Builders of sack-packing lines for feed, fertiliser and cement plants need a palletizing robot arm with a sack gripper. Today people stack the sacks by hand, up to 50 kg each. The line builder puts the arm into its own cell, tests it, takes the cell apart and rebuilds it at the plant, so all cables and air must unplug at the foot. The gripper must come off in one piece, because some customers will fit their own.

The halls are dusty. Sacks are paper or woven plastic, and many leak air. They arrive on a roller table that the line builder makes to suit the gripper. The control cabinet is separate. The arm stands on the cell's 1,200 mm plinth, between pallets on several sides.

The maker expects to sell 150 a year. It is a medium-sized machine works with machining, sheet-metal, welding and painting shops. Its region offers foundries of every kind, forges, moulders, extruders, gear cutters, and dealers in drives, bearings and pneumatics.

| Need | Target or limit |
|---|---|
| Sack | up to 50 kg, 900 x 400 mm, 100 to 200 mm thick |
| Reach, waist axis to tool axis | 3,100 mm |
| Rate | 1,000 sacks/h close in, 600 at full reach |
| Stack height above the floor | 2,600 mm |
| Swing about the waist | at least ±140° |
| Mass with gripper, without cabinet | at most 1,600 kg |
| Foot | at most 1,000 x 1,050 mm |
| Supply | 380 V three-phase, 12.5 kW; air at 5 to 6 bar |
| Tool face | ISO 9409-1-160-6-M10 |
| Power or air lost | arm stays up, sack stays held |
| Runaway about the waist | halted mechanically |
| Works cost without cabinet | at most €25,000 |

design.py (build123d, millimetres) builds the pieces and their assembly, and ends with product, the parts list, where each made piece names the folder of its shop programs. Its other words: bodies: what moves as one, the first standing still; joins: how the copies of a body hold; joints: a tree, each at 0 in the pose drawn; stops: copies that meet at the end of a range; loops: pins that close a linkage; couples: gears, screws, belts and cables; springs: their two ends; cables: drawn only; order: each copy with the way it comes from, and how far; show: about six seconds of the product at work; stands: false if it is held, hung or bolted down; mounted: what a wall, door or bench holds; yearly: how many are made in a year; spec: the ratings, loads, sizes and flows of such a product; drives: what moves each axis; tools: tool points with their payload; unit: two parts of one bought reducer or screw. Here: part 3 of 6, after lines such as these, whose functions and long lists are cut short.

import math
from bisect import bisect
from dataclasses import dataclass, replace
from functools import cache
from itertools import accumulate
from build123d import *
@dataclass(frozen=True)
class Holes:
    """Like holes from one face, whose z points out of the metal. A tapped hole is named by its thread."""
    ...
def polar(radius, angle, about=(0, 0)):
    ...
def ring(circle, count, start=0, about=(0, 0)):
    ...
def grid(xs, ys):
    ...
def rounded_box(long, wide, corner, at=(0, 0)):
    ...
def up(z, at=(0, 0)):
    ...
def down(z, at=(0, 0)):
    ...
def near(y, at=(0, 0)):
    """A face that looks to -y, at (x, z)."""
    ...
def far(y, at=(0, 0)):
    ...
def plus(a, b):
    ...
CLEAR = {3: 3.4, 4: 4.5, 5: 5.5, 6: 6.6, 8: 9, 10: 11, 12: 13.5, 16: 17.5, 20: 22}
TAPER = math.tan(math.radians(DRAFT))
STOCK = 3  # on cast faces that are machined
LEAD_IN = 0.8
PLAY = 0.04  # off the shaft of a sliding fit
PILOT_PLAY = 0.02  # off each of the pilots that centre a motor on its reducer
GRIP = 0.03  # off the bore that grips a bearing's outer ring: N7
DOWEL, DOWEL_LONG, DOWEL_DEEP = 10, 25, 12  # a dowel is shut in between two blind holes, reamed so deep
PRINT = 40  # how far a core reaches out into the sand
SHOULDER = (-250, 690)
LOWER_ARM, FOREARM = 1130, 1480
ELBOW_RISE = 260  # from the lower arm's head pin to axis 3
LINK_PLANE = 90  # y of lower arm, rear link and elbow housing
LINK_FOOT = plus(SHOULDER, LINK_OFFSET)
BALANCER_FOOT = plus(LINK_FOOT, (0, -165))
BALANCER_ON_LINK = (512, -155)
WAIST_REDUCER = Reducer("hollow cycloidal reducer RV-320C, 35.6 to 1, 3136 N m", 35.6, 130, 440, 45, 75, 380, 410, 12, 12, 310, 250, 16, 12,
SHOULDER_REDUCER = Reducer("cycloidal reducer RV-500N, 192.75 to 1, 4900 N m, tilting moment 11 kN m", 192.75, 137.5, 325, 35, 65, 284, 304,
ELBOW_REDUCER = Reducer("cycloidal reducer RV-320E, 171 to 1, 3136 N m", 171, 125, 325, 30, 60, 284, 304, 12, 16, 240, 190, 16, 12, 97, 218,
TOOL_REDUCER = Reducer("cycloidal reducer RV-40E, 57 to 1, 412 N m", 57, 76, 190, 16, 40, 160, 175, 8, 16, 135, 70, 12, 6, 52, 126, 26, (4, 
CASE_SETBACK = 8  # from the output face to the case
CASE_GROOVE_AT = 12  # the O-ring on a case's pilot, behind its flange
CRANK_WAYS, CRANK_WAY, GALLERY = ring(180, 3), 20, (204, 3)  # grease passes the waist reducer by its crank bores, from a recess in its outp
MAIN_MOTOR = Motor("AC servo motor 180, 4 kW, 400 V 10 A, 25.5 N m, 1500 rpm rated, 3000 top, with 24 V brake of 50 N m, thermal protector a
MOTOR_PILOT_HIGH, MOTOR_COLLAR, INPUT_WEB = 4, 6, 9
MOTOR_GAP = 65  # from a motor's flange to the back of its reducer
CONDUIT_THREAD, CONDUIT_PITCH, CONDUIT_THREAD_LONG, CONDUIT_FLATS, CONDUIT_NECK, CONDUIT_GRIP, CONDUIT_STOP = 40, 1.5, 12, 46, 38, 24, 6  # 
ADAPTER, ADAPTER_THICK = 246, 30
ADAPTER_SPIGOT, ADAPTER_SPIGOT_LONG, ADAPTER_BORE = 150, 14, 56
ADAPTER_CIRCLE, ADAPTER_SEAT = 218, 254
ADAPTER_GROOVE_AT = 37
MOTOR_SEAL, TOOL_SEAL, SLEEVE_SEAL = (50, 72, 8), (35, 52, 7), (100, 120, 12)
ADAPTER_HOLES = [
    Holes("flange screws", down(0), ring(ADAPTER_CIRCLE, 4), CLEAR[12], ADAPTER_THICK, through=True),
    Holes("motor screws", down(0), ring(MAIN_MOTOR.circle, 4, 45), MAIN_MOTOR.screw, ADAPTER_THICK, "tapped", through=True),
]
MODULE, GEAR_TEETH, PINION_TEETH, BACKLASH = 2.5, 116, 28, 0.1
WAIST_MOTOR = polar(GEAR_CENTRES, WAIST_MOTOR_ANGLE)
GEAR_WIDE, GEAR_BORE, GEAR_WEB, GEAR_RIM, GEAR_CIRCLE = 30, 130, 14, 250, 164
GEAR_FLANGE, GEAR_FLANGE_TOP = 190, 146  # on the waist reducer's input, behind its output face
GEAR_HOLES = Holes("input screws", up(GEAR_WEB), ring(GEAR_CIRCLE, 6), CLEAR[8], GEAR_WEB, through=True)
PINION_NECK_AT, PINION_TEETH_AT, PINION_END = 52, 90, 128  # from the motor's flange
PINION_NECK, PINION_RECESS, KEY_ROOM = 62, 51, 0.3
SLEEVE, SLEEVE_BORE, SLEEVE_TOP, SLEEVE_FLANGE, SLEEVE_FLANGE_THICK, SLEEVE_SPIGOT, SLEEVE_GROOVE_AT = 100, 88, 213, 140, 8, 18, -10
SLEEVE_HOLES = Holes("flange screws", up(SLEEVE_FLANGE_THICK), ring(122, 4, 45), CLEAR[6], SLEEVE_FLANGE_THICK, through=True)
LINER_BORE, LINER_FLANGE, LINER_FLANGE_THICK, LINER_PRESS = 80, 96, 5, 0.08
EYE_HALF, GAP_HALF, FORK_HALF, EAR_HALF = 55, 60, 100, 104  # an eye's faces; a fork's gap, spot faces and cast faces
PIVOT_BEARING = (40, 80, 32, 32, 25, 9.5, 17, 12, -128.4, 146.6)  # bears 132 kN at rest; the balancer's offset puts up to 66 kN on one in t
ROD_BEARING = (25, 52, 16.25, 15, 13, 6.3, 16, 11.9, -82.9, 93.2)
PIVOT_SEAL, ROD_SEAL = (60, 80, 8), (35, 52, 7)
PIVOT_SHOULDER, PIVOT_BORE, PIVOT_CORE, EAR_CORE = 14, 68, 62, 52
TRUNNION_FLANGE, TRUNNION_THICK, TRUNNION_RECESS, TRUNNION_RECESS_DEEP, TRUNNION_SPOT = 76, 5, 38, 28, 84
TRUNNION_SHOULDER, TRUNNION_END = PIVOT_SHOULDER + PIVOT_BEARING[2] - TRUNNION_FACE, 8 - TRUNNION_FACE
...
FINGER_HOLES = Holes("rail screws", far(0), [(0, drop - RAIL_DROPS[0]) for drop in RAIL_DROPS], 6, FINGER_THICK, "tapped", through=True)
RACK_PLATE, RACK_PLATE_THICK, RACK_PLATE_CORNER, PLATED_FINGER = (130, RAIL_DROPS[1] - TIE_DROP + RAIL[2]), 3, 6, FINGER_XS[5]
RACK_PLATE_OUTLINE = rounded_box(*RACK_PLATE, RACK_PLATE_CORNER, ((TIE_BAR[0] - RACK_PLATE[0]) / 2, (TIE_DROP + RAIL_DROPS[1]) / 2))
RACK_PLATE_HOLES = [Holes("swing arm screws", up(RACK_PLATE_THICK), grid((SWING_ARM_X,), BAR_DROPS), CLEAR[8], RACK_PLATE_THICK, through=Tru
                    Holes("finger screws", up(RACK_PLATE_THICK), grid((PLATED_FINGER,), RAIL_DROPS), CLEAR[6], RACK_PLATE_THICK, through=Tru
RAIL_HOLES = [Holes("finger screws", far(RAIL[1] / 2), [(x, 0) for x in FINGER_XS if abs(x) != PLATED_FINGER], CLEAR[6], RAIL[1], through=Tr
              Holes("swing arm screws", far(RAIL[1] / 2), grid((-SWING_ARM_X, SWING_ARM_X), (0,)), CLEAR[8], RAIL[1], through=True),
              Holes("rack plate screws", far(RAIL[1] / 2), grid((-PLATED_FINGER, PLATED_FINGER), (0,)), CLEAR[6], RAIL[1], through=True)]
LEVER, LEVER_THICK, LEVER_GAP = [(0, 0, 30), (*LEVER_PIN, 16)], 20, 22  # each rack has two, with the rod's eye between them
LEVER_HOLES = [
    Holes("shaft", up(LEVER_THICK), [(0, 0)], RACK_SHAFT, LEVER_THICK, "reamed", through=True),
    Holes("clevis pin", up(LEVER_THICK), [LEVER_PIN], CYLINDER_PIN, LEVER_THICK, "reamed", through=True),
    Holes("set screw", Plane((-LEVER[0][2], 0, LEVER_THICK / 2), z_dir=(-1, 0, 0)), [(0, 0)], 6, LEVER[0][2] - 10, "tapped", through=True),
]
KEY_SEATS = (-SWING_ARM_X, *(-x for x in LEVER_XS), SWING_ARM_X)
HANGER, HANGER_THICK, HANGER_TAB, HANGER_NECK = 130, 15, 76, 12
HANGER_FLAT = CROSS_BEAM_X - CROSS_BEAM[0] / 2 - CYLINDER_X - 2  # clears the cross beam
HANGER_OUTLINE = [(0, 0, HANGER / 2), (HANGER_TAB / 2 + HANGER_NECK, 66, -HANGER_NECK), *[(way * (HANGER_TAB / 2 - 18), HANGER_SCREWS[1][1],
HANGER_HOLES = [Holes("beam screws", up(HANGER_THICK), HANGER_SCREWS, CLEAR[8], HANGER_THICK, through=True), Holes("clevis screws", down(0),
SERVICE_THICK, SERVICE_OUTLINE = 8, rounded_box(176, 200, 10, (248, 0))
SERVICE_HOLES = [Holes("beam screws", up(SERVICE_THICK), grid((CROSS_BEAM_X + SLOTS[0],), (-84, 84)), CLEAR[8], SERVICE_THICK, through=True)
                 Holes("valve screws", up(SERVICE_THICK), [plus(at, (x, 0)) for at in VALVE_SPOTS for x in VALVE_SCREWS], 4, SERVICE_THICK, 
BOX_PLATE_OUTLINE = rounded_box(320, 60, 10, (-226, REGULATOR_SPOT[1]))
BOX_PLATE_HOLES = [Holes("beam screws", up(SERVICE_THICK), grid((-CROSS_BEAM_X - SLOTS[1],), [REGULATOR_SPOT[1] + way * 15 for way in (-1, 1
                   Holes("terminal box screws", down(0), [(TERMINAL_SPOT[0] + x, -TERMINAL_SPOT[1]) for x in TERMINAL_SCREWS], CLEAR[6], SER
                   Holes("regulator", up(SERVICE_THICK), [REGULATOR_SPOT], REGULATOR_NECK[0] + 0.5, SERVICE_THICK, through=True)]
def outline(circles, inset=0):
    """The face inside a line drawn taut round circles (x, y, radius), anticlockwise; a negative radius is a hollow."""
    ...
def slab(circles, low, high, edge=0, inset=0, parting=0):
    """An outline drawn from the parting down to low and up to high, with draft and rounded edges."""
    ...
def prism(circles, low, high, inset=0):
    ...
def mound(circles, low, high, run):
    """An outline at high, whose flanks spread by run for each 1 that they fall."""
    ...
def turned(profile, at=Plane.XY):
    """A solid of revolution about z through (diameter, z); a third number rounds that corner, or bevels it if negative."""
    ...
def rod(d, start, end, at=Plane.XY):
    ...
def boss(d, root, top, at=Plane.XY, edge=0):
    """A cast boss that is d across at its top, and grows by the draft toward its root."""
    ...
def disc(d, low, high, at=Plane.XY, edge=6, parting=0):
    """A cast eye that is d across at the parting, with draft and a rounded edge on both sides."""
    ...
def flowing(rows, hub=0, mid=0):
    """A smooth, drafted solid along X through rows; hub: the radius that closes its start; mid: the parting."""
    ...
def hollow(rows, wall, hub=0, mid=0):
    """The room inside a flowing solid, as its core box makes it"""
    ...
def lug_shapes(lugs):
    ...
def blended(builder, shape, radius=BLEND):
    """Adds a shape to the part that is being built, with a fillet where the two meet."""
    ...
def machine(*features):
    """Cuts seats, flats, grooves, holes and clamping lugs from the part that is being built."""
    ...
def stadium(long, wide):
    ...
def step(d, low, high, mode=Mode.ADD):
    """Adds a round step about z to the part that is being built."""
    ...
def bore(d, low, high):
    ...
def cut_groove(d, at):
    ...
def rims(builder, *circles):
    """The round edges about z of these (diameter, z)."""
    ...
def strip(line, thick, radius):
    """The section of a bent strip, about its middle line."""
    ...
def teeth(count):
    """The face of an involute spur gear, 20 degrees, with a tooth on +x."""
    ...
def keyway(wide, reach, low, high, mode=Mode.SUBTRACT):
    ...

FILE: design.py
@cache
def turret_body():
    with BuildPart() as platform:  # carries the waist motor, and falls toward its edge by the draft
        add(prism([(-50, 0, 20), (*WAIST_MOTOR, PLATFORM / 2), (262, 0, 20)], PLATFORM_UNDER - 5, PLATFORM_TOP + 5))
        split(bisect_by=Plane((0, 0, PLATFORM_TOP), z_dir=(0, -TAPER, 1)), keep=Keep.BOTTOM)
        split(bisect_by=Plane((0, 0, PLATFORM_UNDER), z_dir=(0, 0.1, 1)))
        fillet([e for way in (0, -1) for e in platform.faces().sort_by(Axis.Z)[way].edges()], 8)
    with BuildPart() as turret:
        add(turned([(0, SKIRT), (DRUM + 10, SKIRT), (DRUM + 10, SKIRT_TOP), (DRUM, SKIRT_TOP + 8), (DRUM, DECK_RIM, 22), (0, DECK_CROWN)]))
        blended(turret, platform.part)
        add(turned([(0, -BARREL_RIM), (BARREL, -BARREL_RIM), (BARREL - 2 * TAPER * -BARREL_FRONT, -BARREL_FRONT, 32), (BARREL_RING + 8, -BARREL_FRONT, 6),
                    (BARREL_RING, -BARREL_RING_FRONT, 8), (0, -BARREL_RING_FRONT)], near(0, SHOULDER)))
        add(near(0) * slab(NECK, 1 - BARREL_RIM, -NECK_FRONT, 18))
        add(near(0) * slab(NOSE, 3 - BARREL_RIM, -NOSE_FRONT, 2))
        add(near(0) * slab(CHEEK, 2 - BARREL_RIM, -CHEEK_FRONT, 6))
        add(near(0) * slab(TOWER, -LINK_PLANE - EAR_HALF, 0, 12))
        add(turned([(0, EXIT_FROM), (CHIMNEY + 2 * CHIMNEY_WALL, EXIT_FROM), (CHIMNEY + 2 * CHIMNEY_WALL, CHIMNEY_EAVES + 5, 20), (10, CHIMNEY_TOP + 16), (0, CHIMNEY_TOP + 16)]))
        blended(turret, boss(BALANCER_BOSS, 10, STOCK - BALANCER_BOSS_FACE, near(0, BALANCER_FOOT)))
    return turret.part


def drum_core():
    """The waist reducer's room with the gears above it, and the dry hollow round it."""
    rim, pilot = DRUM - 2 * DRUM_WALL, WAIST_REDUCER.pilot - 2 * STOCK
    bore_cored, pad = ADAPTER_SPIGOT - 2 * STOCK, WAIST_MOTOR_SEAT + STOCK
    with BuildPart() as core:
        add(turned([(0, SKIRT - PRINT - 25), (DRUM + 30, SKIRT - PRINT), (DRUM + 30, SKIRT), (rim, SKIRT), (rim, DECK_UNDER + 5, -8), (pilot + 52, DECK_UNDER + 5, -6), (pilot + 52, WAIST_RING_TOP + 16),
                    (WAIST_RING, WAIST_RING_TOP), (WAIST_RING, WAIST_SEAT - STOCK), (0, WAIST_SEAT - STOCK)]))
        add(rod(ADAPTER_SPIGOT + 24, WAIST_RING_TOP + 5, DECK_CROWN, up(0, WAIST_MOTOR)), mode=Mode.SUBTRACT)
        add(Solid.extrude(near(STOP_RIB_THICK / 2) * Face(Wire.make_polygon(STOP_RIB)), (0, -STOP_RIB_THICK, 0)), mode=Mode.SUBTRACT)
        add(turned([(0, SKIRT), (pilot, SKIRT), (pilot, WAIST_RING_TOP), (pilot + 16, WAIST_RING_TOP), (pilot + 16, DECK_UNDER + 2, -6), (156, DECK_UNDER + 2), (148, SLEEVE_SEAL_SEAT - 13 - STOCK),
                    (SLEEVE + 6, SLEEVE_SEAL_SEAT - 13 - STOCK), (SLEEVE + 6, EXIT_FROM), (0, EXIT_FROM)]))
        add(rod(CHIMNEY, EXIT_FROM, EXIT_TOP))
        add(turned([(0, WAIST_RING_TOP + 16), (bore_cored, WAIST_RING_TOP + 16), (bore_cored, pad), (WAIST_MOTOR_PAD - 2, pad), (WAIST_MOTOR_PAD, pad - 2 * STOCK), (ADAPTER_SEAT, pad - 2 * STOCK),
                    (ADAPTER_SEAT, PLATFORM_TOP + 25), (0, PLATFORM_TOP + 25)], up(0, WAIST_MOTOR)))
    return core.part


def barrel_core():
    """The shoulder reducer's room, and the pockets under it."""
    pilot, room = SHOULDER_REDUCER.pilot - 2 * STOCK, SHOULDER_MOTOR_SEAT + HOUSING_WALL
    with BuildPart() as core:
        add([near(0) * prism(pocket, -BARREL_RIM, -front - TOWER_WALL) for pocket, front in ((NECK_POCKET, NECK_FRONT), (NOSE_POCKET, NOSE_FRONT))])
        add(rod(BARREL - 14, NECK_FRONT, BARREL_RIM, far(0, SHOULDER)), mode=Mode.SUBTRACT)
        add(turned([(0, BARREL_RIM + PRINT), (380, BARREL_RIM + PRINT), (384, BARREL_RIM), (382, SHOULDER_SEAT + STOCK), (pilot, SHOULDER_SEAT + STOCK), (pilot, SHOULDER_SEAT - 35), (BARREL_ROOM, SHOULDER_SEAT - 35, -5),
                    (BARREL_ROOM, room, -5), (ADAPTER_SPIGOT - 2 * STOCK, room), (ADAPTER_SPIGOT - 2 * STOCK, SHOULDER_MOTOR_SEAT - STOCK), (ADAPTER_SEAT - 2 * STOCK, SHOULDER_MOTOR_SEAT - STOCK),
                    (ADAPTER_SEAT - 2 * STOCK, BARREL_RING_FRONT), (ADAPTER_SEAT - 10, BARREL_RING_FRONT - PRINT), (0, BARREL_RING_FRONT - PRINT)], far(0, SHOULDER)))
    return core.part


def tower_core():
    """The tower's hollow, with the harness's chimney and windows."""
    with BuildPart() as core:
        add(near(0) * prism(TOWER, TOWER_WALL - LINK_PLANE - EAR_HALF, -CHEEK_FRONT - TOWER_WALL, TOWER_WALL + 3))
        with Locations((100, LINK_PLANE, (TOWER_FLOOR + TOWER_GAP_FLOOR - TOWER_WALL) / 2)):
            Box(500, 300, TOWER_GAP_FLOOR - TOWER_WALL - TOWER_FLOOR, mode=Mode.INTERSECT)
        add(turned([(0, EXIT_TOP), (CHIMNEY, EXIT_TOP), (CHIMNEY, CHIMNEY_EAVES, 10), (12, CHIMNEY_TOP - 7), (0, CHIMNEY_TOP - 7)]))
        add(TOWER_CLIP_THREAD.face * prism([(0, 0, 9), (-30, 0, 9)], -60, 0), mode=Mode.SUBTRACT)
        add([boss(d, -8, PRINT - CHEEK_FRONT, near(0, (x, z))) for x, z, d in (NEAR_WINDOW, HOOD_WINDOW)])
        add([boss(d, LINK_PLANE + GAP_HALF, LINK_PLANE + EAR_HALF + PRINT, far(0, (x, z))) for x, z, d in (FAR_WINDOW, HAND_HOLE)])
        add(rod(BALANCER_CORE, -8, 20 - BALANCER_BOSS_FACE, near(0, BALANCER_FOOT)))
    return core.part


def tower_gap_core():
    with BuildPart() as core:
        add(near(0) * prism(rounded_box(300, 210, 20, (LINK_FOOT[0] - 20, TOWER_GAP_FLOOR + 105)), -LINK_PLANE - GAP_HALF, GAP_HALF - LINK_PLANE))
        add(rod(EAR_CORE, CHEEK_FRONT - 20, LINK_PLANE + EAR_HALF + 20, far(0, LINK_FOOT)))
    return core.part


def make_turret():
    with BuildPart() as turret:
        add(turret_body())
        add([drum_core(), barrel_core(), tower_core(), tower_gap_core()], mode=Mode.SUBTRACT)
        machine(*TURRET_SEATS)
        machine(*TURRET_HOLES, *TURRET_PORTS)
    return turret.part


@cache
def lower_arm_body():
    with BuildPart() as arm:
        add(flowing(ARM_ROWS, hub=ARM_HUB))
        add([boss(HUB_BOSS, 20, ARM_OUTPUT + HUB_PILOT + STOCK), boss(HUB_BOSS + 4, -20, ARM_COVER_SEAT - STOCK)])
        add(boss(HUB_WELL, ARM_OUTPUT + PRINT, ARM_OUTPUT - HUB_WELL_DEEP), mode=Mode.SUBTRACT)
        add(slab(rounded_box(ARM_PAD[0], 30, 6, (0, ARM_PAD_FACE - STOCK + 15)), -ARM_PAD[1] / 2, ARM_PAD[1] / 2))
        add(disc(2 * ARM_EYE, -EYE_HALF - STOCK, EYE_HALF + STOCK, up(0, (LOWER_ARM, 0))))
        add([boss(d, 40, z, up(0, (x, y)), 1.5) for x, y, z, d in ARM_SPOTS])
        add(lug_shapes(ARM_LUGS))
    return arm.part

@cache
def lower_arm_core():
    with BuildPart() as core:
        add(hollow(ARM_ROWS[:-1] + [(LOWER_ARM - 60, -63, 70, -50, 50, 4.5)], ARM_WALL, ARM_HUB))
        add([boss(HUB_SCREW_RING + 20, 90, ARM_OUTPUT - HUB_GRIP - STOCK), boss(HUB_BOSS - 4, -90, ARM_COVER_SEAT + 26)], mode=Mode.SUBTRACT)
        add([boss(ARM_OPENING, -30, ARM_COVER_SEAT - PRINT), boss(HUB_WELL, 30, ARM_OUTPUT - HUB_WELL_DEEP - HUB_WEB), boss(ARM_WINDOW[2], -10, -60 - PRINT, up(0, ARM_WINDOW[:2]))])
    return core.part


def eye_core(at):
    return rod(PIVOT_CORE, -EYE_HALF - 25, EYE_HALF + 25, up(0, at))


def make_lower_arm():
    with BuildPart() as arm:
        add(lower_arm_body())
        add([lower_arm_core(), eye_core((LOWER_ARM, 0))], mode=Mode.SUBTRACT)
        machine(*ARM_SEATS)
        machine(ARM_LUGS, *ARM_HOLES)
    return arm.part


@cache
def rear_link_body():
    with BuildPart() as link:
        add(flowing(LINK_ROWS))
        add(disc(2 * LINK_EYE, -EYE_HALF - STOCK, EYE_HALF + STOCK))
        add(disc(2 * LINK_EAR, -EAR_HALF, EAR_HALF, up(0, (LOWER_ARM, 0)), 8))
        blended(link, boss(BALANCER_BOSS, 20, LINK_BOSS_FACE + STOCK, up(0, BALANCER_ON_LINK)))
        for x, y, z, long, wide, rise in LINK_PADS:
            add((Pos(x, y) * Rot(0, 0, LINK_PAD_TURN) * slab(stadium(long, wide), 40, z + 20, parting=40)).split(up(z, (x, y)).rotated((0, -rise, 0)), Keep.BOTTOM))
    return link.part


@cache
def rear_link_core():
    post = [(0, 0, LINK_POST / 2), (-LINK_WEB / 2 - 6, -46, -6), (0, -80, LINK_WEB / 2), (LINK_WEB / 2 + 6, -46, -6)]
    with BuildPart() as core:
        add(hollow([(62, -92, 44, -51, 51, 5), *LINK_ROWS[1:-2], (LINK_GAP_FROM - 16, -133, 20, -91, 91, 6)], LINK_WALL))
        add(Pos(BALANCER_ON_LINK) * prism(post, -EAR_HALF, EAR_HALF), mode=Mode.SUBTRACT)
        add([boss(d, -10, -80 - PRINT, up(0, (x, y))) for x, y, d in LINK_WINDOWS])
    return core.part


def link_post_core():
    return rod(BALANCER_CORE, -90, LINK_BOSS_FACE + 25, up(0, BALANCER_ON_LINK))


def link_gap_core():
    with BuildPart() as core:
        add(prism(rounded_box(300, 290, 20, (LINK_GAP_FROM + 150, -20)), -GAP_HALF, GAP_HALF))
        add(rod(EAR_CORE, -EAR_HALF - 20, EAR_HALF + 20, up(0, (LOWER_ARM, 0))))
    return core.part


def make_rear_link():
    with BuildPart() as link:
        add(rear_link_body())
        add([rear_link_core(), link_post_core(), link_gap_core(), eye_core((0, 0))], mode=Mode.SUBTRACT)
        machine(*LINK_SEATS)
        machine(*LINK_HOLES)
    return link.part


@cache
def elbow_housing_body():
    with BuildPart() as housing:
        add(disc(ELBOW_DRUM, -FORK_HALF, FORK_HALF, edge=8))
        add(slab(EARS, 2 - FORK_HALF, FORK_HALF - 2, 10))
        add(disc(2 * ELBOW_EAR + 3, -EAR_HALF, EAR_HALF, up(0, ELBOW_PIN), 8))
        blended(housing, slab(TAIL, -TAIL_HALF, TAIL_HALF, 14))
        add([slab(pocket, *sorted((way * TAIL_WEB / 2, way * (TAIL_HALF + 1))), 6, parting=way * (TAIL_HALF + 1)) for pocket in TAIL_POCKETS for way in (1, -1)], mode=Mode.SUBTRACT)
        add([boss(108, 0, way * (EYE_HALF + STOCK), up(0, TAIL_PIN)) for way in (1, -1)])
        for at, d in ((ROD_LUG_AT, ROD_LUG), (BOX_LUG_AT, BOX_LUG)):
            blended(housing, slab([(at[0] / 2, at[1] / 2, d / 2 + 30), (*at, d / 2 + 4)], LUG_BACK + 2, LUG_FRONT - 2, 4))
            add([boss(d, 0, end, up(0, at)) for end in (LUG_FRONT + STOCK, LUG_BACK - STOCK)])
        add([slab(block, 0, FORK_HALF + 2, 3) for block in ELBOW_STOPS])
        add(lug_shapes(ELBOW_LUGS))
    return housing.part


def elbow_drum_core():
    pilot, room = ELBOW_REDUCER.pilot - 2 * STOCK, ELBOW_MOTOR_SEAT + HOUSING_WALL
    return turned([(0, FORK_HALF + PRINT), (332, FORK_HALF + PRINT), (336, FORK_HALF), (335, ELBOW_SEAT + STOCK), (pilot, ELBOW_SEAT + STOCK), (pilot, ELBOW_SEAT - ELBOW_LEDGE),
                   (ELBOW_ROOM, ELBOW_SEAT - ELBOW_LEDGE, -5), (ELBOW_ROOM, room, -5), (ADAPTER_SPIGOT - 2 * STOCK, room), (ADAPTER_SPIGOT - 2 * STOCK, ELBOW_MOTOR_SEAT - STOCK), (330, ELBOW_MOTOR_SEAT - STOCK, 10),
                   (334, -FORK_HALF), (330, -FORK_HALF - PRINT), (0, -FORK_HALF - PRINT)])


def elbow_gap_core():
    with BuildPart() as core:
        add(prism(rounded_box(270, 210, 20, (0, -ELBOW_RISE)), -GAP_HALF, GAP_HALF))
        add([rod(ELBOW_DRUM + 2, -GAP_HALF, GAP_HALF), prism(TAIL, -GAP_HALF, GAP_HALF, -1)], mode=Mode.SUBTRACT)
        add(rod(EAR_CORE, -EAR_HALF - 20, EAR_HALF + 20, up(0, ELBOW_PIN)))
    return core.part


def make_elbow_housing():
    with BuildPart() as housing:
        add(elbow_housing_body())
        add([elbow_drum_core(), elbow_gap_core(), eye_core(TAIL_PIN)], mode=Mode.SUBTRACT)
        machine(*ELBOW_SEATS)
        machine(ELBOW_LUGS, *ELBOW_HOLES)
    return housing.part


@cache
def forearm_body():
    hub_face = FOREARM_OUTPUT - HUB_PILOT - STOCK
    with BuildPart() as arm:
        add(flowing(FOREARM_ROWS, hub=FOREARM_HUB, mid=FOREARM_PARTING))
        blended(arm, slab(STRIKER, STRIKER_END, FOREARM_PARTING, 3, parting=FOREARM_PARTING), 6)
        add([turned([(0, hub_face), (HUB_BOSS, hub_face), *HUB_FLARE, (0, ROOT_FOOT)]), boss(FOREARM_COVER + 16, 60, FOREARM_COVER_SEAT + 5, edge=3)])
        add(boss(HUB_WELL, 0, FOREARM_OUTPUT + HUB_WELL_DEEP), mode=Mode.SUBTRACT)
        add(disc(2 * FOREARM_EYE, -EYE_HALF - STOCK, EYE_HALF + STOCK, up(0, (FOREARM, 0)), parting=FOREARM_PARTING))
        add(lug_shapes(FOREARM_LUGS))
        split(bisect_by=up(FOREARM_BACK), keep=Keep.BOTTOM)
    return arm.part


@cache
def forearm_core():
    with BuildPart() as core:
        add(hollow(FOREARM_ROWS[:-1] + [(FOREARM - 58, -67, 58, -49, 51, 4)], FOREARM_WALL, FOREARM_HUB, FOREARM_PARTING))
        add(turned([(0, ROOT_FOOT), (HUB_ROOT + 2 * ROOT_RUN * (HUB_ROOT_TOP - ROOT_FOOT), ROOT_FOOT), (HUB_ROOT, HUB_ROOT_TOP), (0, HUB_ROOT_TOP)]), mode=Mode.SUBTRACT)
        add([mound(STRIKER_ROOT, ROOT_FOOT, STRIKER_ROOT_TOP, ROOT_RUN), mound(HAUNCH, ROOT_FOOT, HAUNCH_TOP, HAUNCH_RUN)], mode=Mode.SUBTRACT)
        add(turned([*FOREARM_COVER_RING, *[(0, z) for _, z in FOREARM_COVER_RING[::-1]]]), mode=Mode.SUBTRACT)
        add([boss(FOREARM_OPENING, 70, FOREARM_COVER_SEAT + PRINT), boss(HUB_WELL, 70, FOREARM_OUTPUT + HUB_WELL_DEEP + HUB_WEB)])
        for x, y, long, wide, side in FOREARM_WINDOWS:
            start = 80 if x < 400 else FOREARM_PARTING + side * 2 if x < 1000 else 20
            add(Pos(x, y) * Rot(0, 0, 4) * slab(stadium(long, wide), *sorted((start, start + side * 95)), parting=start))
    return core.part


def make_forearm():
    with BuildPart() as arm:
        add(forearm_body())
        add([forearm_core(), eye_core((FOREARM, 0))], mode=Mode.SUBTRACT)
        machine(*FOREARM_SEATS)
        machine(FOREARM_LUGS, *FOREARM_HOLES)
    return arm.part


@cache
def wrist_housing_body():
    with BuildPart() as wrist:
        add(turned([(0, 0), (WRIST_RING, 0), (WRIST_RING, WRIST_RING_DEEP), (WRIST_NOSE, WRIST_RING_DEEP - 10), (WRIST_NOSE, WRIST_BOTTOM), (0, WRIST_BOTTOM)]))
        add(near(0) * slab(WRIST_EARS, 2 - FORK_HALF, FORK_HALF - 2, 10))
        add([boss(116, 0, way * EAR_HALF, near(0, WRIST_PIN), 3) for way in (1, -1)])
        add(near(0) * slab(HORN, -BRACKET_FACE - STOCK, 2 + BRACKET_THICK - BRACKET_FACE, 5, parting=2 + BRACKET_THICK - BRACKET_FACE))
        add(near(0) * slab(HORN_RIB, -HORN_RIB_FACE, -BRACKET_FACE, 6, parting=-BRACKET_FACE))
        add(near(0) * slab(WRIST_PAD, WRIST_RECESS / 2 - 10, WRIST_RING / 2 + 1, 2, parting=WRIST_RECESS / 2 - 10))
        add(near(0) * slab(HORN_ROOT, -BRACKET_FACE + 10, -90, parting=-90))
    return wrist.part


def wrist_core():
    pilot = TOOL_REDUCER.pilot - 2 * STOCK
    return turned([(0, PRINT + 20), (WRIST_RING, PRINT), (WRIST_RING, 0), (WRIST_RECESS, 0), (WRIST_RECESS - 4, TOOL_MOTOR_SEAT + STOCK, 6), (WRIST_CORE, TOOL_MOTOR_SEAT + STOCK), (WRIST_CORE, WRIST_FLOOR),
                   (WRIST_ROOM, WRIST_FLOOR, 8), (WRIST_ROOM, TOOL_SEAT + 26), (pilot, TOOL_SEAT + 26), (pilot, TOOL_SEAT - STOCK), (TOOL_REDUCER.flange, TOOL_SEAT - STOCK), (TOOL_REDUCER.flange, WRIST_BOTTOM),
                   (WRIST_NOSE + 12, WRIST_BOTTOM), (WRIST_NOSE + 12, WRIST_BOTTOM - PRINT), (0, WRIST_BOTTOM - PRINT - 20)])


def wrist_gap_core():
    """The gap between the ears, which leaves a web under the forearm's eye."""
    with BuildPart() as core:
        add(near(0) * prism([(100, -88, 10), (152, -108, -10), (182, -122, 10), (320, -110, 20), (320, 80, 20), (100, 90, 10)], -GAP_HALF, GAP_HALF))
        add(rod(WRIST_RING + 1, -150, 150), mode=Mode.SUBTRACT)
        add(rod(EAR_CORE, -EAR_HALF - 20, EAR_HALF + 20, near(0, WRIST_PIN)))
    return core.part


def make_wrist_housing():
    with BuildPart() as wrist:
        add(wrist_housing_body())
        add([wrist_core(), wrist_gap_core()], mode=Mode.SUBTRACT)
        machine(*WRIST_SEATS)
        machine(WRIST_DRAINS, *WRIST_HOLES)
    return wrist.part


# ---------------------------------------------------------------- drive pieces

def make_motor_adapter():
    end = ADAPTER_THICK + ADAPTER_SPIGOT_LONG
    with BuildPart() as adapter:
        step(ADAPTER, 0, ADAPTER_THICK)
        step(ADAPTER_SPIGOT - PILOT_PLAY, ADAPTER_THICK, end)
        cut_groove(ADAPTER_SPIGOT, ADAPTER_GROOVE_AT)
        bore(MAIN_MOTOR.pilot, 0, MOTOR_PILOT_HIGH + 1)  # servo flange 180
        bore(ADAPTER_BORE, 0, end)
        bore(MOTOR_SEAL[1], end - MOTOR_SEAL[2] - 1, end)
        chamfer(rims(adapter, (ADAPTER, 0), (ADAPTER, ADAPTER_THICK), (ADAPTER_SPIGOT, end), (MAIN_MOTOR.pilot, 0), (MOTOR_SEAL[1], end)), LEAD_IN)
        machine(*ADAPTER_HOLES)
    return adapter.part


def make_waist_gear():
    """Bore and face are ground after hardening. The shop's grinder can't do flanks, so those of gear and pinion are hobbed with backlash for the quench"""
    with BuildPart() as gear:
        extrude(teeth(GEAR_TEETH), GEAR_WIDE, dir=(0, 0, 1))
        bore(GEAR_RIM, GEAR_WEB, GEAR_WIDE)
        bore(GEAR_BORE, 0, GEAR_WEB)
        chamfer(rims(gear, (GEAR_BORE, 0)), LEAD_IN)
        machine(GEAR_HOLES)
    return gear.part


def make_waist_pinion():
    floor = MAIN_MOTOR.shaft_long + 1
    with BuildPart() as pinion:
        step(MAIN_MOTOR.hub, MOTOR_COLLAR, PINION_NECK_AT)  # the adapter's seal runs here
        step(PINION_NECK, PINION_NECK_AT, PINION_TEETH_AT)
        extrude(Pos(0, 0, PINION_TEETH_AT) * teeth(PINION_TEETH), PINION_END - PINION_TEETH_AT, dir=(0, 0, 1))
        bore(MAIN_MOTOR.shaft, MOTOR_COLLAR, floor)
        bore(PINION_RECESS, floor, PINION_END)
        chamfer(rims(pinion, (MAIN_MOTOR.hub, MOTOR_COLLAR), (MAIN_MOTOR.shaft, MOTOR_COLLAR), (PINION_RECESS, PINION_END)), LEAD_IN)
        keyway(MAIN_MOTOR.key[0], MAIN_MOTOR.key[1] + KEY_ROOM, MOTOR_COLLAR, floor)
    return pinion.part


def make_cable_sleeve():
    with BuildPart() as sleeve:
        step(SLEEVE - 4 * PLAY, -SLEEVE_SPIGOT, 0)
        cut_groove(SLEEVE, SLEEVE_GROOVE_AT)
        step(SLEEVE_FLANGE, 0, SLEEVE_FLANGE_THICK)
        step(SLEEVE, SLEEVE_FLANGE_THICK, SLEEVE_TOP)
        bore(SLEEVE_BORE, -SLEEVE_SPIGOT, SLEEVE_TOP)
        chamfer(rims(sleeve, (SLEEVE, SLEEVE_TOP), (SLEEVE_BORE, SLEEVE_TOP), (SLEEVE_BORE, -SLEEVE_SPIGOT)), 2)
        chamfer(rims(sleeve, (SLEEVE, -SLEEVE_SPIGOT)), LEAD_IN)
        machine(SLEEVE_HOLES)
    return sleeve.part


def make_sleeve_liner():
    """The harness slides on it as the waist turns."""
    top = SLEEVE_TOP + LINER_FLANGE_THICK
    with BuildPart() as liner:
        step(SLEEVE_BORE + LINER_PRESS, -SLEEVE_SPIGOT, SLEEVE_TOP)
        step(LINER_FLANGE, SLEEVE_TOP, top)
        bore(LINER_BORE, -SLEEVE_SPIGOT, top)
        chamfer(rims(liner, (LINER_BORE, top), (LINER_BORE, -SLEEVE_SPIGOT)), 2)
        chamfer(rims(liner, (SLEEVE_BORE, -SLEEVE_SPIGOT)), LEAD_IN)
    return liner.part


def make_exit_bush():
    """Turns with the turret, and keeps the harness off the iron."""
    long = EXIT_TOP - EXIT_FROM
    with BuildPart() as bush:
        step(EXIT_BUSH + LINER_PRESS, 0, long)
        bore(EXIT_BORE, 0, long)
        fillet(rims(bush, (EXIT_BORE, 0), (EXIT_BORE, long)), EXIT_ROUND)
        chamfer(rims(bush, (EXIT_BUSH, long)), LEAD_IN)
    return bush.part


def make_hub_ring():
    inside, outside, thick = HUB_RING
    with BuildPart() as hub:
        step(outside, 0, thick)
        bore(inside, 0, thick)
        machine(HUB_RING_HOLES)
    return hub.part


def make_tool_flange():
    waist, groove_from, groove_to = FLANGE_GROOVE
    top = FLANGE_OUTPUT + FLANGE_RECESS
    with BuildPart() as flange:
        step(FLANGE, 0, groove_from)
        step(waist, groove_from, groove_to)
        step(FLANGE, groove_to, top)
        bore(FLANGE_PILOT, 0, FLANGE_PILOT_DEEP)
        bore(FLANGE_WELL, FLANGE_WELL_FLOOR, top)
        bore(TOOL_REDUCER.output, FLANGE_OUTPUT, top)
        chamfer(rims(flange, (FLANGE, 0), (FLANGE, top), (FLANGE_PILOT, 0), (TOOL_REDUCER.output, top)), LEAD_IN)
        machine(FLANGE_SEAL, *FLANGE_HOLES)
    return flange.part


# ---------------------------------------------------------------- pivots, rod and balancer

def make_trunnion():
    """Two of them, drawn together by a tie bolt, clamp a pivot's inner rings on their spacer."""
    shoulder, end = TRUNNION_SHOULDER, TRUNNION_END
    with BuildPart() as trunnion:
        step(TRUNNION_FLANGE, 0, TRUNNION_THICK)
        step(PIVOT_SEAL[0] - PLAY, shoulder, 0)
        step(PIVOT_BEARING[0], end, shoulder)
        bore(CLEAR[TIE_BOLT], end, 0)
        bore(TRUNNION_RECESS, TRUNNION_THICK - TRUNNION_RECESS_DEEP, TRUNNION_THICK)
        chamfer(rims(trunnion, (TRUNNION_FLANGE, TRUNNION_THICK), (TRUNNION_RECESS, TRUNNION_THICK), (PIVOT_BEARING[0], end)), 1)
        chamfer(rims(trunnion, (PIVOT_SEAL[0], shoulder)), 1.5)
    return trunnion.part


def make_pivot_spacer():
    """Bears the tie bolt's pull; it is ground to the length that gives its pair of bearings their preload. Its collars keep it in line until the trunnions are in."""
    with BuildPart() as spacer:
        step(SPACER, -SPACER_HALF, SPACER_HALF)
        step(SPACER_GROOVE[0], *SPACER_GROOVE[1:])  # spreads the grease
        for way in (1, -1):
            step(SPACER_COLLAR, way * SPACER_GROOVE[2], way * SPACER_COLLAR_HALF)
        bore(SPACER_BORE, -SPACER_HALF, SPACER_HALF)
        chamfer(rims(spacer, (SPACER_BORE, -SPACER_HALF), (SPACER_BORE, SPACER_HALF), (SPACER_COLLAR, -SPACER_COLLAR_HALF), (SPACER_COLLAR, SPACER_COLLAR_HALF)), LEAD_IN)
    return spacer.part


def make_rod_spacer():
    """The cap's screw clamps both inner rings on it; it is ground to the length that gives them their preload. Its collar keeps it in line until the pin is in."""
    with BuildPart() as spacer:
        step(ROD_SPACER, -ROD_SPACER_HALF, ROD_SPACER_HALF)
        step(ROD_SPACER_COLLAR, -ROD_SPACER_COLLAR_HALF, ROD_SPACER_COLLAR_HALF)
        bore(ROD_SPACER_BORE, -ROD_SPACER_HALF, ROD_SPACER_HALF)
        chamfer(rims(spacer, *grid((ROD_SPACER_BORE,), (-ROD_SPACER_HALF, ROD_SPACER_HALF)), *grid((ROD_SPACER_COLLAR,), (-ROD_SPACER_COLLAR_HALF, ROD_SPACER_COLLAR_HALF))), LEAD_IN)
    return spacer.part


def make_rod_pin():
    start, end = PIN_SHORT - BRACKET_THICK, ROD_COLLAR + ROD_JOURNAL - PIN_SHORT
    with BuildPart() as pin:
        step(ROD_BEARING[0] - PLAY / 2, start, 0)
        step(ROD_FLANGE, 0, ROD_FLANGE_THICK)
        step(ROD_SEAL[0], ROD_FLANGE_THICK, ROD_COLLAR)
        step(ROD_BEARING[0], ROD_COLLAR, end)
        chamfer(rims(pin, (ROD_BEARING[0], start), (ROD_BEARING[0], end), (ROD_SEAL[0], ROD_COLLAR)), LEAD_IN)
        machine(pin_thread(up(end), ROD_CAP_THREAD), pin_thread(down(start)), ROD_PIN_HOLES)
    return pin.part


def make_balancer_pin():
    """Its six screws hold the flange shut up to 1500 N m, twice the gas spring's moment; the pressed end takes the shear."""
    end = BALANCER_COLLAR_LONG + BALANCER_BEARING[2] - PIN_SHORT
    with BuildPart() as pin:
        step(BALANCER_BEARING[0] + PRESS, -BALANCER_PIN_DEEP, 0)
        step(BALANCER_BOSS, 0, BALANCER_FLANGE_THICK)
        step(BALANCER_COLLAR, BALANCER_FLANGE_THICK, BALANCER_COLLAR_LONG)
        step(BALANCER_BEARING[0], BALANCER_COLLAR_LONG, end)
        chamfer(rims(pin, (BALANCER_BEARING[0], -BALANCER_PIN_DEEP), (BALANCER_BEARING[0], end)), 1)
        machine(pin_thread(up(end)), BALANCER_PIN_HOLES)
    return pin.part


def make_pin_washer():
    with BuildPart() as washer:
        step(WASHER, 0, WASHER_THICK)
        chamfer(rims(washer, (WASHER, WASHER_THICK)), 1)
        with Locations((0, 0, WASHER_THICK)):
            CounterSinkHole(CLEAR[PIN_SCREW] / 2, WASHER_SINK / 2, counter_sink_angle=90)
    return washer.part

def make_rod_cap():
    with BuildPart() as cap:
        step(ROD_SEAL[0], 0, ROD_CAP_NECK)
        step(WASHER, ROD_CAP_NECK, ROD_CAP_NECK + WASHER_THICK)
        chamfer(rims(cap, (WASHER, ROD_CAP_NECK + WASHER_THICK), (ROD_SEAL[0], 0)), 1)
        with Locations((0, 0, ROD_CAP_NECK + WASHER_THICK)):
            CounterSinkHole(CLEAR[PIN_SCREW] / 2, WASHER_SINK / 2, counter_sink_angle=90)
    return cap.part


def make_rod_eye():
    with BuildPart() as eye:
        step(ROD_EYE, -ROD_EYE_HALF, ROD_EYE_HALF)
        bore(ROD_EYE_BORE, -ROD_SHOULDER, ROD_SHOULDER)
        for way in (1, -1):
            bore(ROD_BEARING[1] - GRIP, way * ROD_SHOULDER, way * ROD_EYE_HALF)
            chamfer(rims(eye, (ROD_EYE, way * ROD_EYE_HALF), (ROD_BEARING[1], way * ROD_EYE_HALF)), LEAD_IN)
        machine(ROD_EYE_PORT)
    return eye.part


def make_rod_tube():
    with BuildPart() as tube:
        with BuildSketch(Plane.YZ):
            Circle(ROD_TUBE / 2)
            Circle(ROD_TUBE / 2 - ROD_WALL, mode=Mode.SUBTRACT)
        extrude(amount=FOREARM)
        with Locations((0, 0), (FOREARM, 0)):
            Hole(ROD_EYE / 2)  # coped to the eyes
    return tube.part


def make_rod_bracket():
    with BuildPart() as bracket:
        extrude(outline(ROD_BRACKET), BRACKET_THICK)
        machine(*ROD_BRACKET_HOLES)
    return bracket.part


def make_balancer_eye():
    with BuildPart() as eye:
        extrude(outline(BALANCER_EYE_OUTLINE), BALANCER_EYE_HALF, both=True)
        bore(BALANCER_EYE_BORE, -BALANCER_EYE_HALF, BALANCER_FLOOR)
        bore(BALANCER_BEARING[1] - GRIP, BALANCER_FLOOR, BALANCER_EYE_HALF)
        chamfer(rims(eye, (BALANCER_BEARING[1], BALANCER_EYE_HALF)), LEAD_IN)
        machine(BALANCER_EYE_THREAD)
    return eye.part


# ---------------------------------------------------------------- stop, boxes and covers

def make_stop_pin():
    with BuildPart() as pin:
        step(STOP_PIN + PRESS, -STOP_PIN_DEEP, STOP_PIN_HIGH)
        chamfer(pin.edges().filter_by(GeomType.CIRCLE), 1.5)
    return pin.part


def make_stop_block():
    with BuildPart() as block:
        with Locations((STOP_FACE, 0, STOP_TOP)):
            Box(*STOP_BLOCK, align=(Align.MAX, Align.CENTER, Align.MAX))
        machine(*STOP_HOLES)
    return block.part


def make_zero_block():
    """At the waist's zero, a gauge pin passes through its raised end into the turret's skirt."""
    long, wide, high = ZERO_BLOCK
    with BuildPart() as block:
        with Locations((ZERO_BLOCK_FROM, 0, 0)):
            Box(long, wide, high, align=(Align.MIN, Align.CENTER, Align.MIN))
        with Locations((ZERO_BLOCK_FROM + long, 0, 0)):
            Box(ZERO_POINTER[0], wide, ZERO_POINTER[1], align=(Align.MIN, Align.CENTER, Align.MIN))
        machine(*ZERO_HOLES)
    return block.part


def make_floor_cover():
    with BuildPart() as cover:
        with BuildSketch():
            Circle(FLOOR_COVER / 2)
            RectangleRounded(FLOOR_COVER_END, DUCT_WIDE, 16, align=(Align.MIN, Align.CENTER))
        extrude(amount=FLOOR_COVER_THICK)
        machine(FLOOR_COVER_HOLES)
    return cover.part


def make_connector_tray():
    with BuildPart() as tray:
        extrude(Plane.YZ * strip(TRAY_LINE, BOX_SHEET, BOX_BEND), BOX_REAR, dir=(1, 0, 0))
        with BuildSketch(Plane.XZ):
            Polygon(*TRAY_WALL, align=None)
        extrude(amount=BOX_WIDE, both=True, mode=Mode.INTERSECT)
        machine(*TRAY_HOLES, *TRAY_PORT_HOLES)
    return tray.part


def make_connector_hood():
    with BuildPart() as hood:
        extrude(Plane.XZ * strip(BOX_LINE, BOX_SHEET, BOX_BEND), BOX_WIDE / 2, both=True)
        machine(BOX_HOLES)
    return hood.part


def make_box_gasket():
    start, end = BOX_LINE[0][0], BOX_LINE[-1][0]
    with BuildPart() as gasket:
        with BuildSketch():
            with Locations(((start + end) / 2, 0)):
                Rectangle(end - start, BOX_WIDE)
            with Locations(LEAD_ENTRY_AT):
                Circle(LEAD_ENTRY / 2 + 4, mode=Mode.SUBTRACT)
            with Locations(EARTH_AT):
                Circle(EARTH_WINDOW / 2, mode=Mode.SUBTRACT)
            with Locations(*BOX_SCREWS, *TRAY_SCREWS):
                Circle(CLEAR[6] / 2, mode=Mode.SUBTRACT)
        extrude(amount=GASKET)
    return gasket.part


def make_hood_tape():
    """Sticks inside the hood, where the edge of a wall of the tray presses into it."""
    with BuildPart() as tape:
        with BuildSketch(Plane.XZ) as section:
            Polygon(*box_inside(BOX_SHEET / 2), align=None)
            fillet([corner for corner in section.vertices() if corner.Y > 0], BOX_BEND)
            Polygon(*box_inside(BOX_SHEET / 2 + TAPE[1]), align=None, mode=Mode.SUBTRACT)
        extrude(amount=TAPE[0] / 2, both=True)
    return tape.part


def make_battery_board():
    """Keeps the four encoders counting while the cabinet is off"""
    with BuildPart() as board:
        Box(*BOARD, align=(Align.CENTER, Align.CENTER, Align.MIN))
        for spots, d in ((BOARD_SCREWS, BOARD_HOLE), (CELL_PEGS, CELL_PEG_HOLE)):
            with Locations(*spots):
                Hole(d / 2)
    return board.part


def cable_hood_core():
    """The room over the window through which the waist motor's leads leave the turret, and their way out."""
    (out, wide), x = HOOD_OUTLET, HOOD_WINDOW[0]
    with BuildPart() as room:
        add(slab(HOOD, -PRINT / 2, HOOD_DEEP - HOOD_WALL, 2, HOOD_WALL))
        add([prism([(*at, HOOD_POST / 2), (*plus(at, (0, way * 20)), HOOD_POST / 2)], 0, HOOD_DEEP) for at, way in zip(HOOD_SCREWS, (-1, 1))], mode=Mode.SUBTRACT)
        add(near(HOOD[-1][1] + 20) * prism([(x - 3, 0, wide / 2 - 2), (x + 3, 0, wide / 2 - 2), (x, out, wide / 2)], 0, 24))
    return room.part


def make_cable_hood():
    with BuildPart() as hood:
        add(slab(HOOD, 0, HOOD_DEEP, 4))
        add(cable_hood_core(), mode=Mode.SUBTRACT)
        machine(HOOD_HOLES)
    return hood.part


def make_arm_cover():
    with BuildPart() as cover:
        step(ARM_COVER, 0, ARM_COVER_THICK)
        bore(ARM_COVER_HOLE, 0, ARM_COVER_THICK)
        machine(ARM_COVER_HOLES)
    return cover.part


def make_forearm_cover():
    rim, dome, sheet = FOREARM_COVER / 2, FOREARM_OPENING / 2, FOREARM_COVER_THICK
    with BuildPart() as cover:
        with BuildSketch(Plane.XZ):
            with BuildLine():
                Polyline((dome, 0), (rim, 0), (rim, sheet), (dome, sheet))
                for lift in (0, sheet):
                    TangentArc((0, FOREARM_COVER_CROWN + lift), (dome, lift), tangent=(1, 0))
                Line((0, FOREARM_COVER_CROWN), (0, FOREARM_COVER_CROWN + sheet))
            make_face()
        revolve(axis=Axis.Z)
        machine(FOREARM_COVER_HOLES, COVER_PEEP)
    return cover.part


def helmet(wall):
    rows = [(z - drop, x0 + inset, x1 - inset, half - inset) for z, x0, x1, half, lean in COVER_ROWS for inset, drop in [polar(wall, lean)]]
    return Solid.make_loft([Wire(Edge.make_ellipse((x1 - x0) / 2, half, up(z, ((x0 + x1) / 2, 0)))) for z, x0, x1, half in rows])


def cover_pockets(wall=0):
    """The pockets over the cover's screws; with wall, the metal round them."""
    start, end, back = COVER_POCKET
    pockets = [prism(rounded_box(end - start, PRINT + 20, 6, ((start + end) / 2, way * (back + PRINT / 2 + 10))), COVER_LUG - 2 * wall, 150 + wall, -wall) for way in (-1, 1)]
    return [pocket.fillet(2, pocket.edges().group_by(Axis.Z)[0]) for pocket in pockets]


@cache
def wrist_cover_body():
    with BuildPart() as cover:
        add(helmet(0))
        step(COVER_SPIGOT, -COVER_SPIGOT_LONG, 0)
        add([boss(COVER_BOSS, -deep, 0, face) for face, deep in zip(COVER_WAYS, (44, 58))])
    return cover.part


def wrist_cover_core():
    """The room for the motor, with the conduits' ways out and in."""
    with BuildPart() as core:
        add(helmet(COVER_WALL))
        split(bisect_by=up(COVER_FOOT))
        step(COVER_SPIGOT - 2 * COVER_FOOT, -COVER_SPIGOT_LONG, COVER_FOOT)
        add(cover_pockets(COVER_WALL), mode=Mode.SUBTRACT)
        add([shape for face in COVER_WAYS for shape in (rod(COVER_CHAMBER, -60, -CONDUIT_THREAD_LONG, face), rod(CONDUIT_THREAD - 8, -CONDUIT_THREAD_LONG, 20, face))])
    return core.part


def make_wrist_cover():
    with BuildPart() as cover:
        add(wrist_cover_body())
        add([wrist_cover_core(), *cover_pockets()], mode=Mode.SUBTRACT)
        machine(*COVER_HOLES)
    return cover.part


# ---------------------------------------------------------------- gripper

def make_gripper_plate():
    long, wide, thick = GRIPPER_PLATE
    with BuildPart() as plate:
        with BuildSketch():
            RectangleRounded(long, wide, GRIPPER_CORNER)
        extrude(amount=-thick)
        step(FLANGE_PILOT - PLAY, 0, GRIPPER_SPIGOT)  # ISO 9409-1-160-6-M10
        chamfer(rims(plate, (FLANGE_PILOT, GRIPPER_SPIGOT)), LEAD_IN)
        machine(*GRIPPER_HOLES)
        machine(GRIPPER_DOWEL, SWIVEL_THREAD)
    return plate.part


def slotted_profile(wide, high):
    """A T-slot section, series 40, with a slot every 40 on each side and a core behind each."""
    ys, zs = ([SLOT_PITCH * (k + 0.5) - size / 2 for k in range(size // SLOT_PITCH)] for size in (wide, high))
    with BuildSketch(mode=Mode.PRIVATE) as profile:
        RectangleRounded(wide, high, PROFILE_CORNER)
        for turn, spots, depth in ((0, ys, high), (90, zs, wide), (180, ys, high), (270, zs, wide)):
            with Locations(*[Rot(0, 0, turn) * Pos(spot, -depth / 2) for spot in spots]):
                Polygon(*SLOT, *[(-x, y) for x, y in SLOT[::-1]], align=None, mode=Mode.SUBTRACT)
        with Locations(*grid(ys, zs)):
            Circle(PROFILE_CORE / 2, mode=Mode.SUBTRACT)
        if wide < high:
            RectangleRounded(*BEAM_VOID, 3, mode=Mode.SUBTRACT)
        else:
            RectangleRounded(CROSS_BEAM_VOID, CROSS_BEAM_VOID, 3, rotation=45, mode=Mode.SUBTRACT)
    return profile.sketch


def make_beam():
    with BuildPart() as beam:
        extrude(Plane.YZ * slotted_profile(*BEAM), BEAM_LONG / 2, both=True)
        add([rod(holes.d, -holes.depth, 0, Plane(place)) for holes in BEAM_HOLES for place in holes.places()], mode=Mode.SUBTRACT)
    return beam.part


def make_cross_beam():
    with BuildPart() as beam:
        extrude(Plane.YZ * slotted_profile(*CROSS_BEAM), CROSS_BEAM_LONG / 2, both=True)
    return beam.part


def make_beam_cap():
    with BuildPart() as cap:
        extrude(Pos(0, 0, CAP_END) * outline(CAP_OUTLINE), -CAP_LONG)
        chamfer(cap.faces().sort_by(Axis.Z)[-1].edges(), CAP_EDGE)
        extrude(outline(CAP_OUTLINE, CAP_WALL), -CAP_LONG, mode=Mode.SUBTRACT)
        machine(CAP_HOLES)
    return cap.part


def make_rack_shaft():
    with BuildPart() as shaft:
        Cylinder(RACK_SHAFT / 2, RACK_SHAFT_LONG)
        chamfer(shaft.edges().filter_by(GeomType.CIRCLE), 1)
        with BuildSketch(Plane.YZ.offset(KEY_FLOOR)):
            with Locations(*grid((0,), KEY_SEATS)):
                SlotOverall(*KEY[:2], rotation=90)
        extrude(amount=KEY[2], mode=Mode.SUBTRACT)
    return shaft.part


def make_swing_arm():
    with BuildPart() as arm:
        extrude(outline(SWING_ARM), SWING_ARM_THICK)
        machine(*SWING_ARM_HOLES)
        keyway(KEY[1], KEY_REACH + KEY_ROOM, 0, SWING_ARM_THICK)
    return arm.part


def make_lever():
    with BuildPart() as lever:
        extrude(outline(LEVER), LEVER_THICK)
        machine(*LEVER_HOLES)
        keyway(KEY[1], KEY_REACH + KEY_ROOM, 0, LEVER_THICK)
    return lever.part


def make_finger_rail():
    with BuildPart() as rail:
        Box(*RAIL)
        machine(*RAIL_HOLES)
    return rail.part


def make_tie_bar():
    with BuildPart() as bar:
        Box(*TIE_BAR)
        machine(RAIL_HOLES[1])
    return bar.part


def make_rack_plate():
    with BuildPart() as plate:
        extrude(outline(RACK_PLATE_OUTLINE), RACK_PLATE_THICK)
        machine(*RACK_PLATE_HOLES)
    return plate.part


def make_finger():
    with BuildPart() as finger:
        extrude(Plane.YZ * strip(FINGER_LINE, FINGER_THICK, FINGER_BEND), FINGER_WIDE / 2, both=True)
        fillet(finger.edges().filter_by(Axis.Z).group_by(Axis.Y)[0], FINGER_TIP)
        machine(FINGER_HOLES)
    return finger.part


def hanger_blank():
    return outline(HANGER_OUTLINE).split(Plane.YZ.offset(HANGER_FLAT), Keep.BOTTOM)


def make_cylinder_hanger():
    with BuildPart() as hanger:
        extrude(hanger_blank(), HANGER_THICK)
        machine(*HANGER_HOLES)
    return hanger.part


def make_press_bracket():
    with BuildPart() as bracket:
        extrude(Plane.YZ * strip(PRESS_BRACKET_LINE, PRESS_BRACKET_THICK, PRESS_BRACKET_THICK), PRESS_BRACKET_WIDE / 2, both=True)
        fillet(bracket.edges().filter_by(Axis.Y).group_by(Axis.Z)[0], PRESS_BRACKET_CORNER)
        machine(*PRESS_BRACKET_HOLES)
    return bracket.part


def make_press_plate():
    with BuildPart() as plate:
        extrude(Plane.YZ * strip(PRESS_PLATE_LINE, PRESS_PLATE_THICK, PRESS_PLATE_THICK), PRESS_PLATE[0] / 2, both=True)
        fillet(plate.edges().filter_by(Axis.Y).group_by(Axis.Z)[-1], PRESS_PLATE_CORNER)
        machine(PRESS_PLATE_HOLES)
    return plate.part


def make_service_plate():
    with BuildPart() as plate:
        extrude(outline(SERVICE_OUTLINE), SERVICE_THICK)
        machine(*SERVICE_HOLES)
    return plate.part


def make_box_plate():
    with BuildPart() as plate:
        extrude(outline(BOX_PLATE_OUTLINE), SERVICE_THICK)
        machine(*BOX_PLATE_HOLES)
    return plate.part


# ---------------------------------------------------------------- bought: reducers and motors

def tapped(face, spots, d, depth):
    return Holes("threads", face, spots, d, depth, "tapped", through=True)


def output_threads(reducer):
    return tapped(up(0), ring(reducer.output_circle, reducer.output_count, 180 / reducer.output_count), reducer.output_screw, 2 * reducer.output_screw)


def case_places(reducer):
    return Holes("case screws", up(-reducer.front), case_spots(reducer), CLEAR[reducer.case_screw], reducer.seat - reducer.front, through=True)


WAIST_INPUT_THREADS = tapped(down(-GEAR_FLANGE_TOP), GEAR_HOLES.spots, 8, GEAR_FLANGE_TOP - WAIST_REDUCER.long - 2)


def make_reducer_case(reducer):
    with BuildPart() as case:
        step(reducer.pilot - PILOT_PLAY, -reducer.long, -CASE_SETBACK)
        step(reducer.flange, -reducer.seat, -reducer.front)
        bore(reducer.output + PLAY, -reducer.long, 0)
        cut_groove(reducer.pilot, -reducer.seat - CASE_GROOVE_AT)
        chamfer(rims(case, (reducer.pilot, -reducer.long), (reducer.pilot, -CASE_SETBACK)), 1)
        machine(case_places(reducer))
    return case.part


def make_reducer_carrier(reducer, motor=None):
    """It turns in the case on the reducer's own main bearings and lip seal."""
    with BuildPart() as carrier:
        step(reducer.output - PLAY, -reducer.long, 0)
        bore(reducer.bore, -reducer.long, 0)
        if motor is None:
            bore(reducer.bore + 10, -100, -90)
            bore(GALLERY[0], -GALLERY[1], 0)
            add([rod(CRANK_WAY, -reducer.long, 0, up(0, at)) for at in CRANK_WAYS], mode=Mode.SUBTRACT)
        if motor is MAIN_MOTOR:
            bore(motor.hub + 4, -reducer.long, motor.shaft_long + 12 - MOTOR_GAP - reducer.long)
        chamfer(rims(carrier, (reducer.output, 0)), 0.5)
        machine(output_threads(reducer), Holes("dowel", up(0), [(reducer.dowel_at, 0)], DOWEL, DOWEL_LONG / 2, through=True))
    return carrier.part


def make_waist_input():
    with BuildPart() as shaft:
        step(WAIST_REDUCER.bore - 0.1, -WAIST_REDUCER.long - 2, -30)
        step(WAIST_REDUCER.bore + 9.9, -99.95, -90.05)  # its bearing
        step(GEAR_FLANGE, -GEAR_FLANGE_TOP, -WAIST_REDUCER.long - 2)
        step(GEAR_BORE - PLAY, -GEAR_FLANGE_TOP - GEAR_WEB, -GEAR_FLANGE_TOP)
        bore(SLEEVE + 10, -GEAR_FLANGE_TOP - GEAR_WEB, 0)
        machine(WAIST_INPUT_THREADS)
    return shaft.part


def make_input_gear(reducer, motor):
    """The reducer's first pinion, which sits on the motor's shaft."""
    floor, end = motor.shaft_long + 1, MOTOR_GAP + reducer.long - 20
    with BuildPart() as gear:
        step(motor.hub, MOTOR_COLLAR, floor + INPUT_WEB)
        step(reducer.bore - 2, floor + INPUT_WEB, end)
        bore(motor.shaft, MOTOR_COLLAR, floor)
        bore(CLEAR[motor.end_screw], floor, end)
        bore(1.5 * motor.end_screw + 3, floor + INPUT_WEB, end)
        chamfer(rims(gear, (motor.hub, MOTOR_COLLAR), (motor.hub, floor + INPUT_WEB)), 1)
        keyway(motor.key[0], motor.key[1] + KEY_ROOM, MOTOR_COLLAR, floor)
    return gear.part


def motor_screws(motor):
    return Holes("flange screws", down(-motor.flange), ring(motor.circle, 4, 45), CLEAR[motor.screw], motor.flange, through=True)


def motor_section(motor, z):
    """The square of the housing, notched at its corners for the flange's screws."""
    notch = polar(motor.circle / 2, 45)[0] - motor.screw - 1 + 30
    with BuildSketch(Plane.XY.offset(z), mode=Mode.PRIVATE) as square:
        Rectangle(motor.square, motor.square)
        with GridLocations(2 * notch, 2 * notch, 2, 2):
            RectangleRounded(60, 60, motor.screw + 1, mode=Mode.SUBTRACT)
    return square.sketch


def motor_sockets(motor):
    """For power and brake, then for the encoder."""
    return [down(-motor.brake_end, (18 - motor.square / 2, way * 18)) for way in (1, -1)]
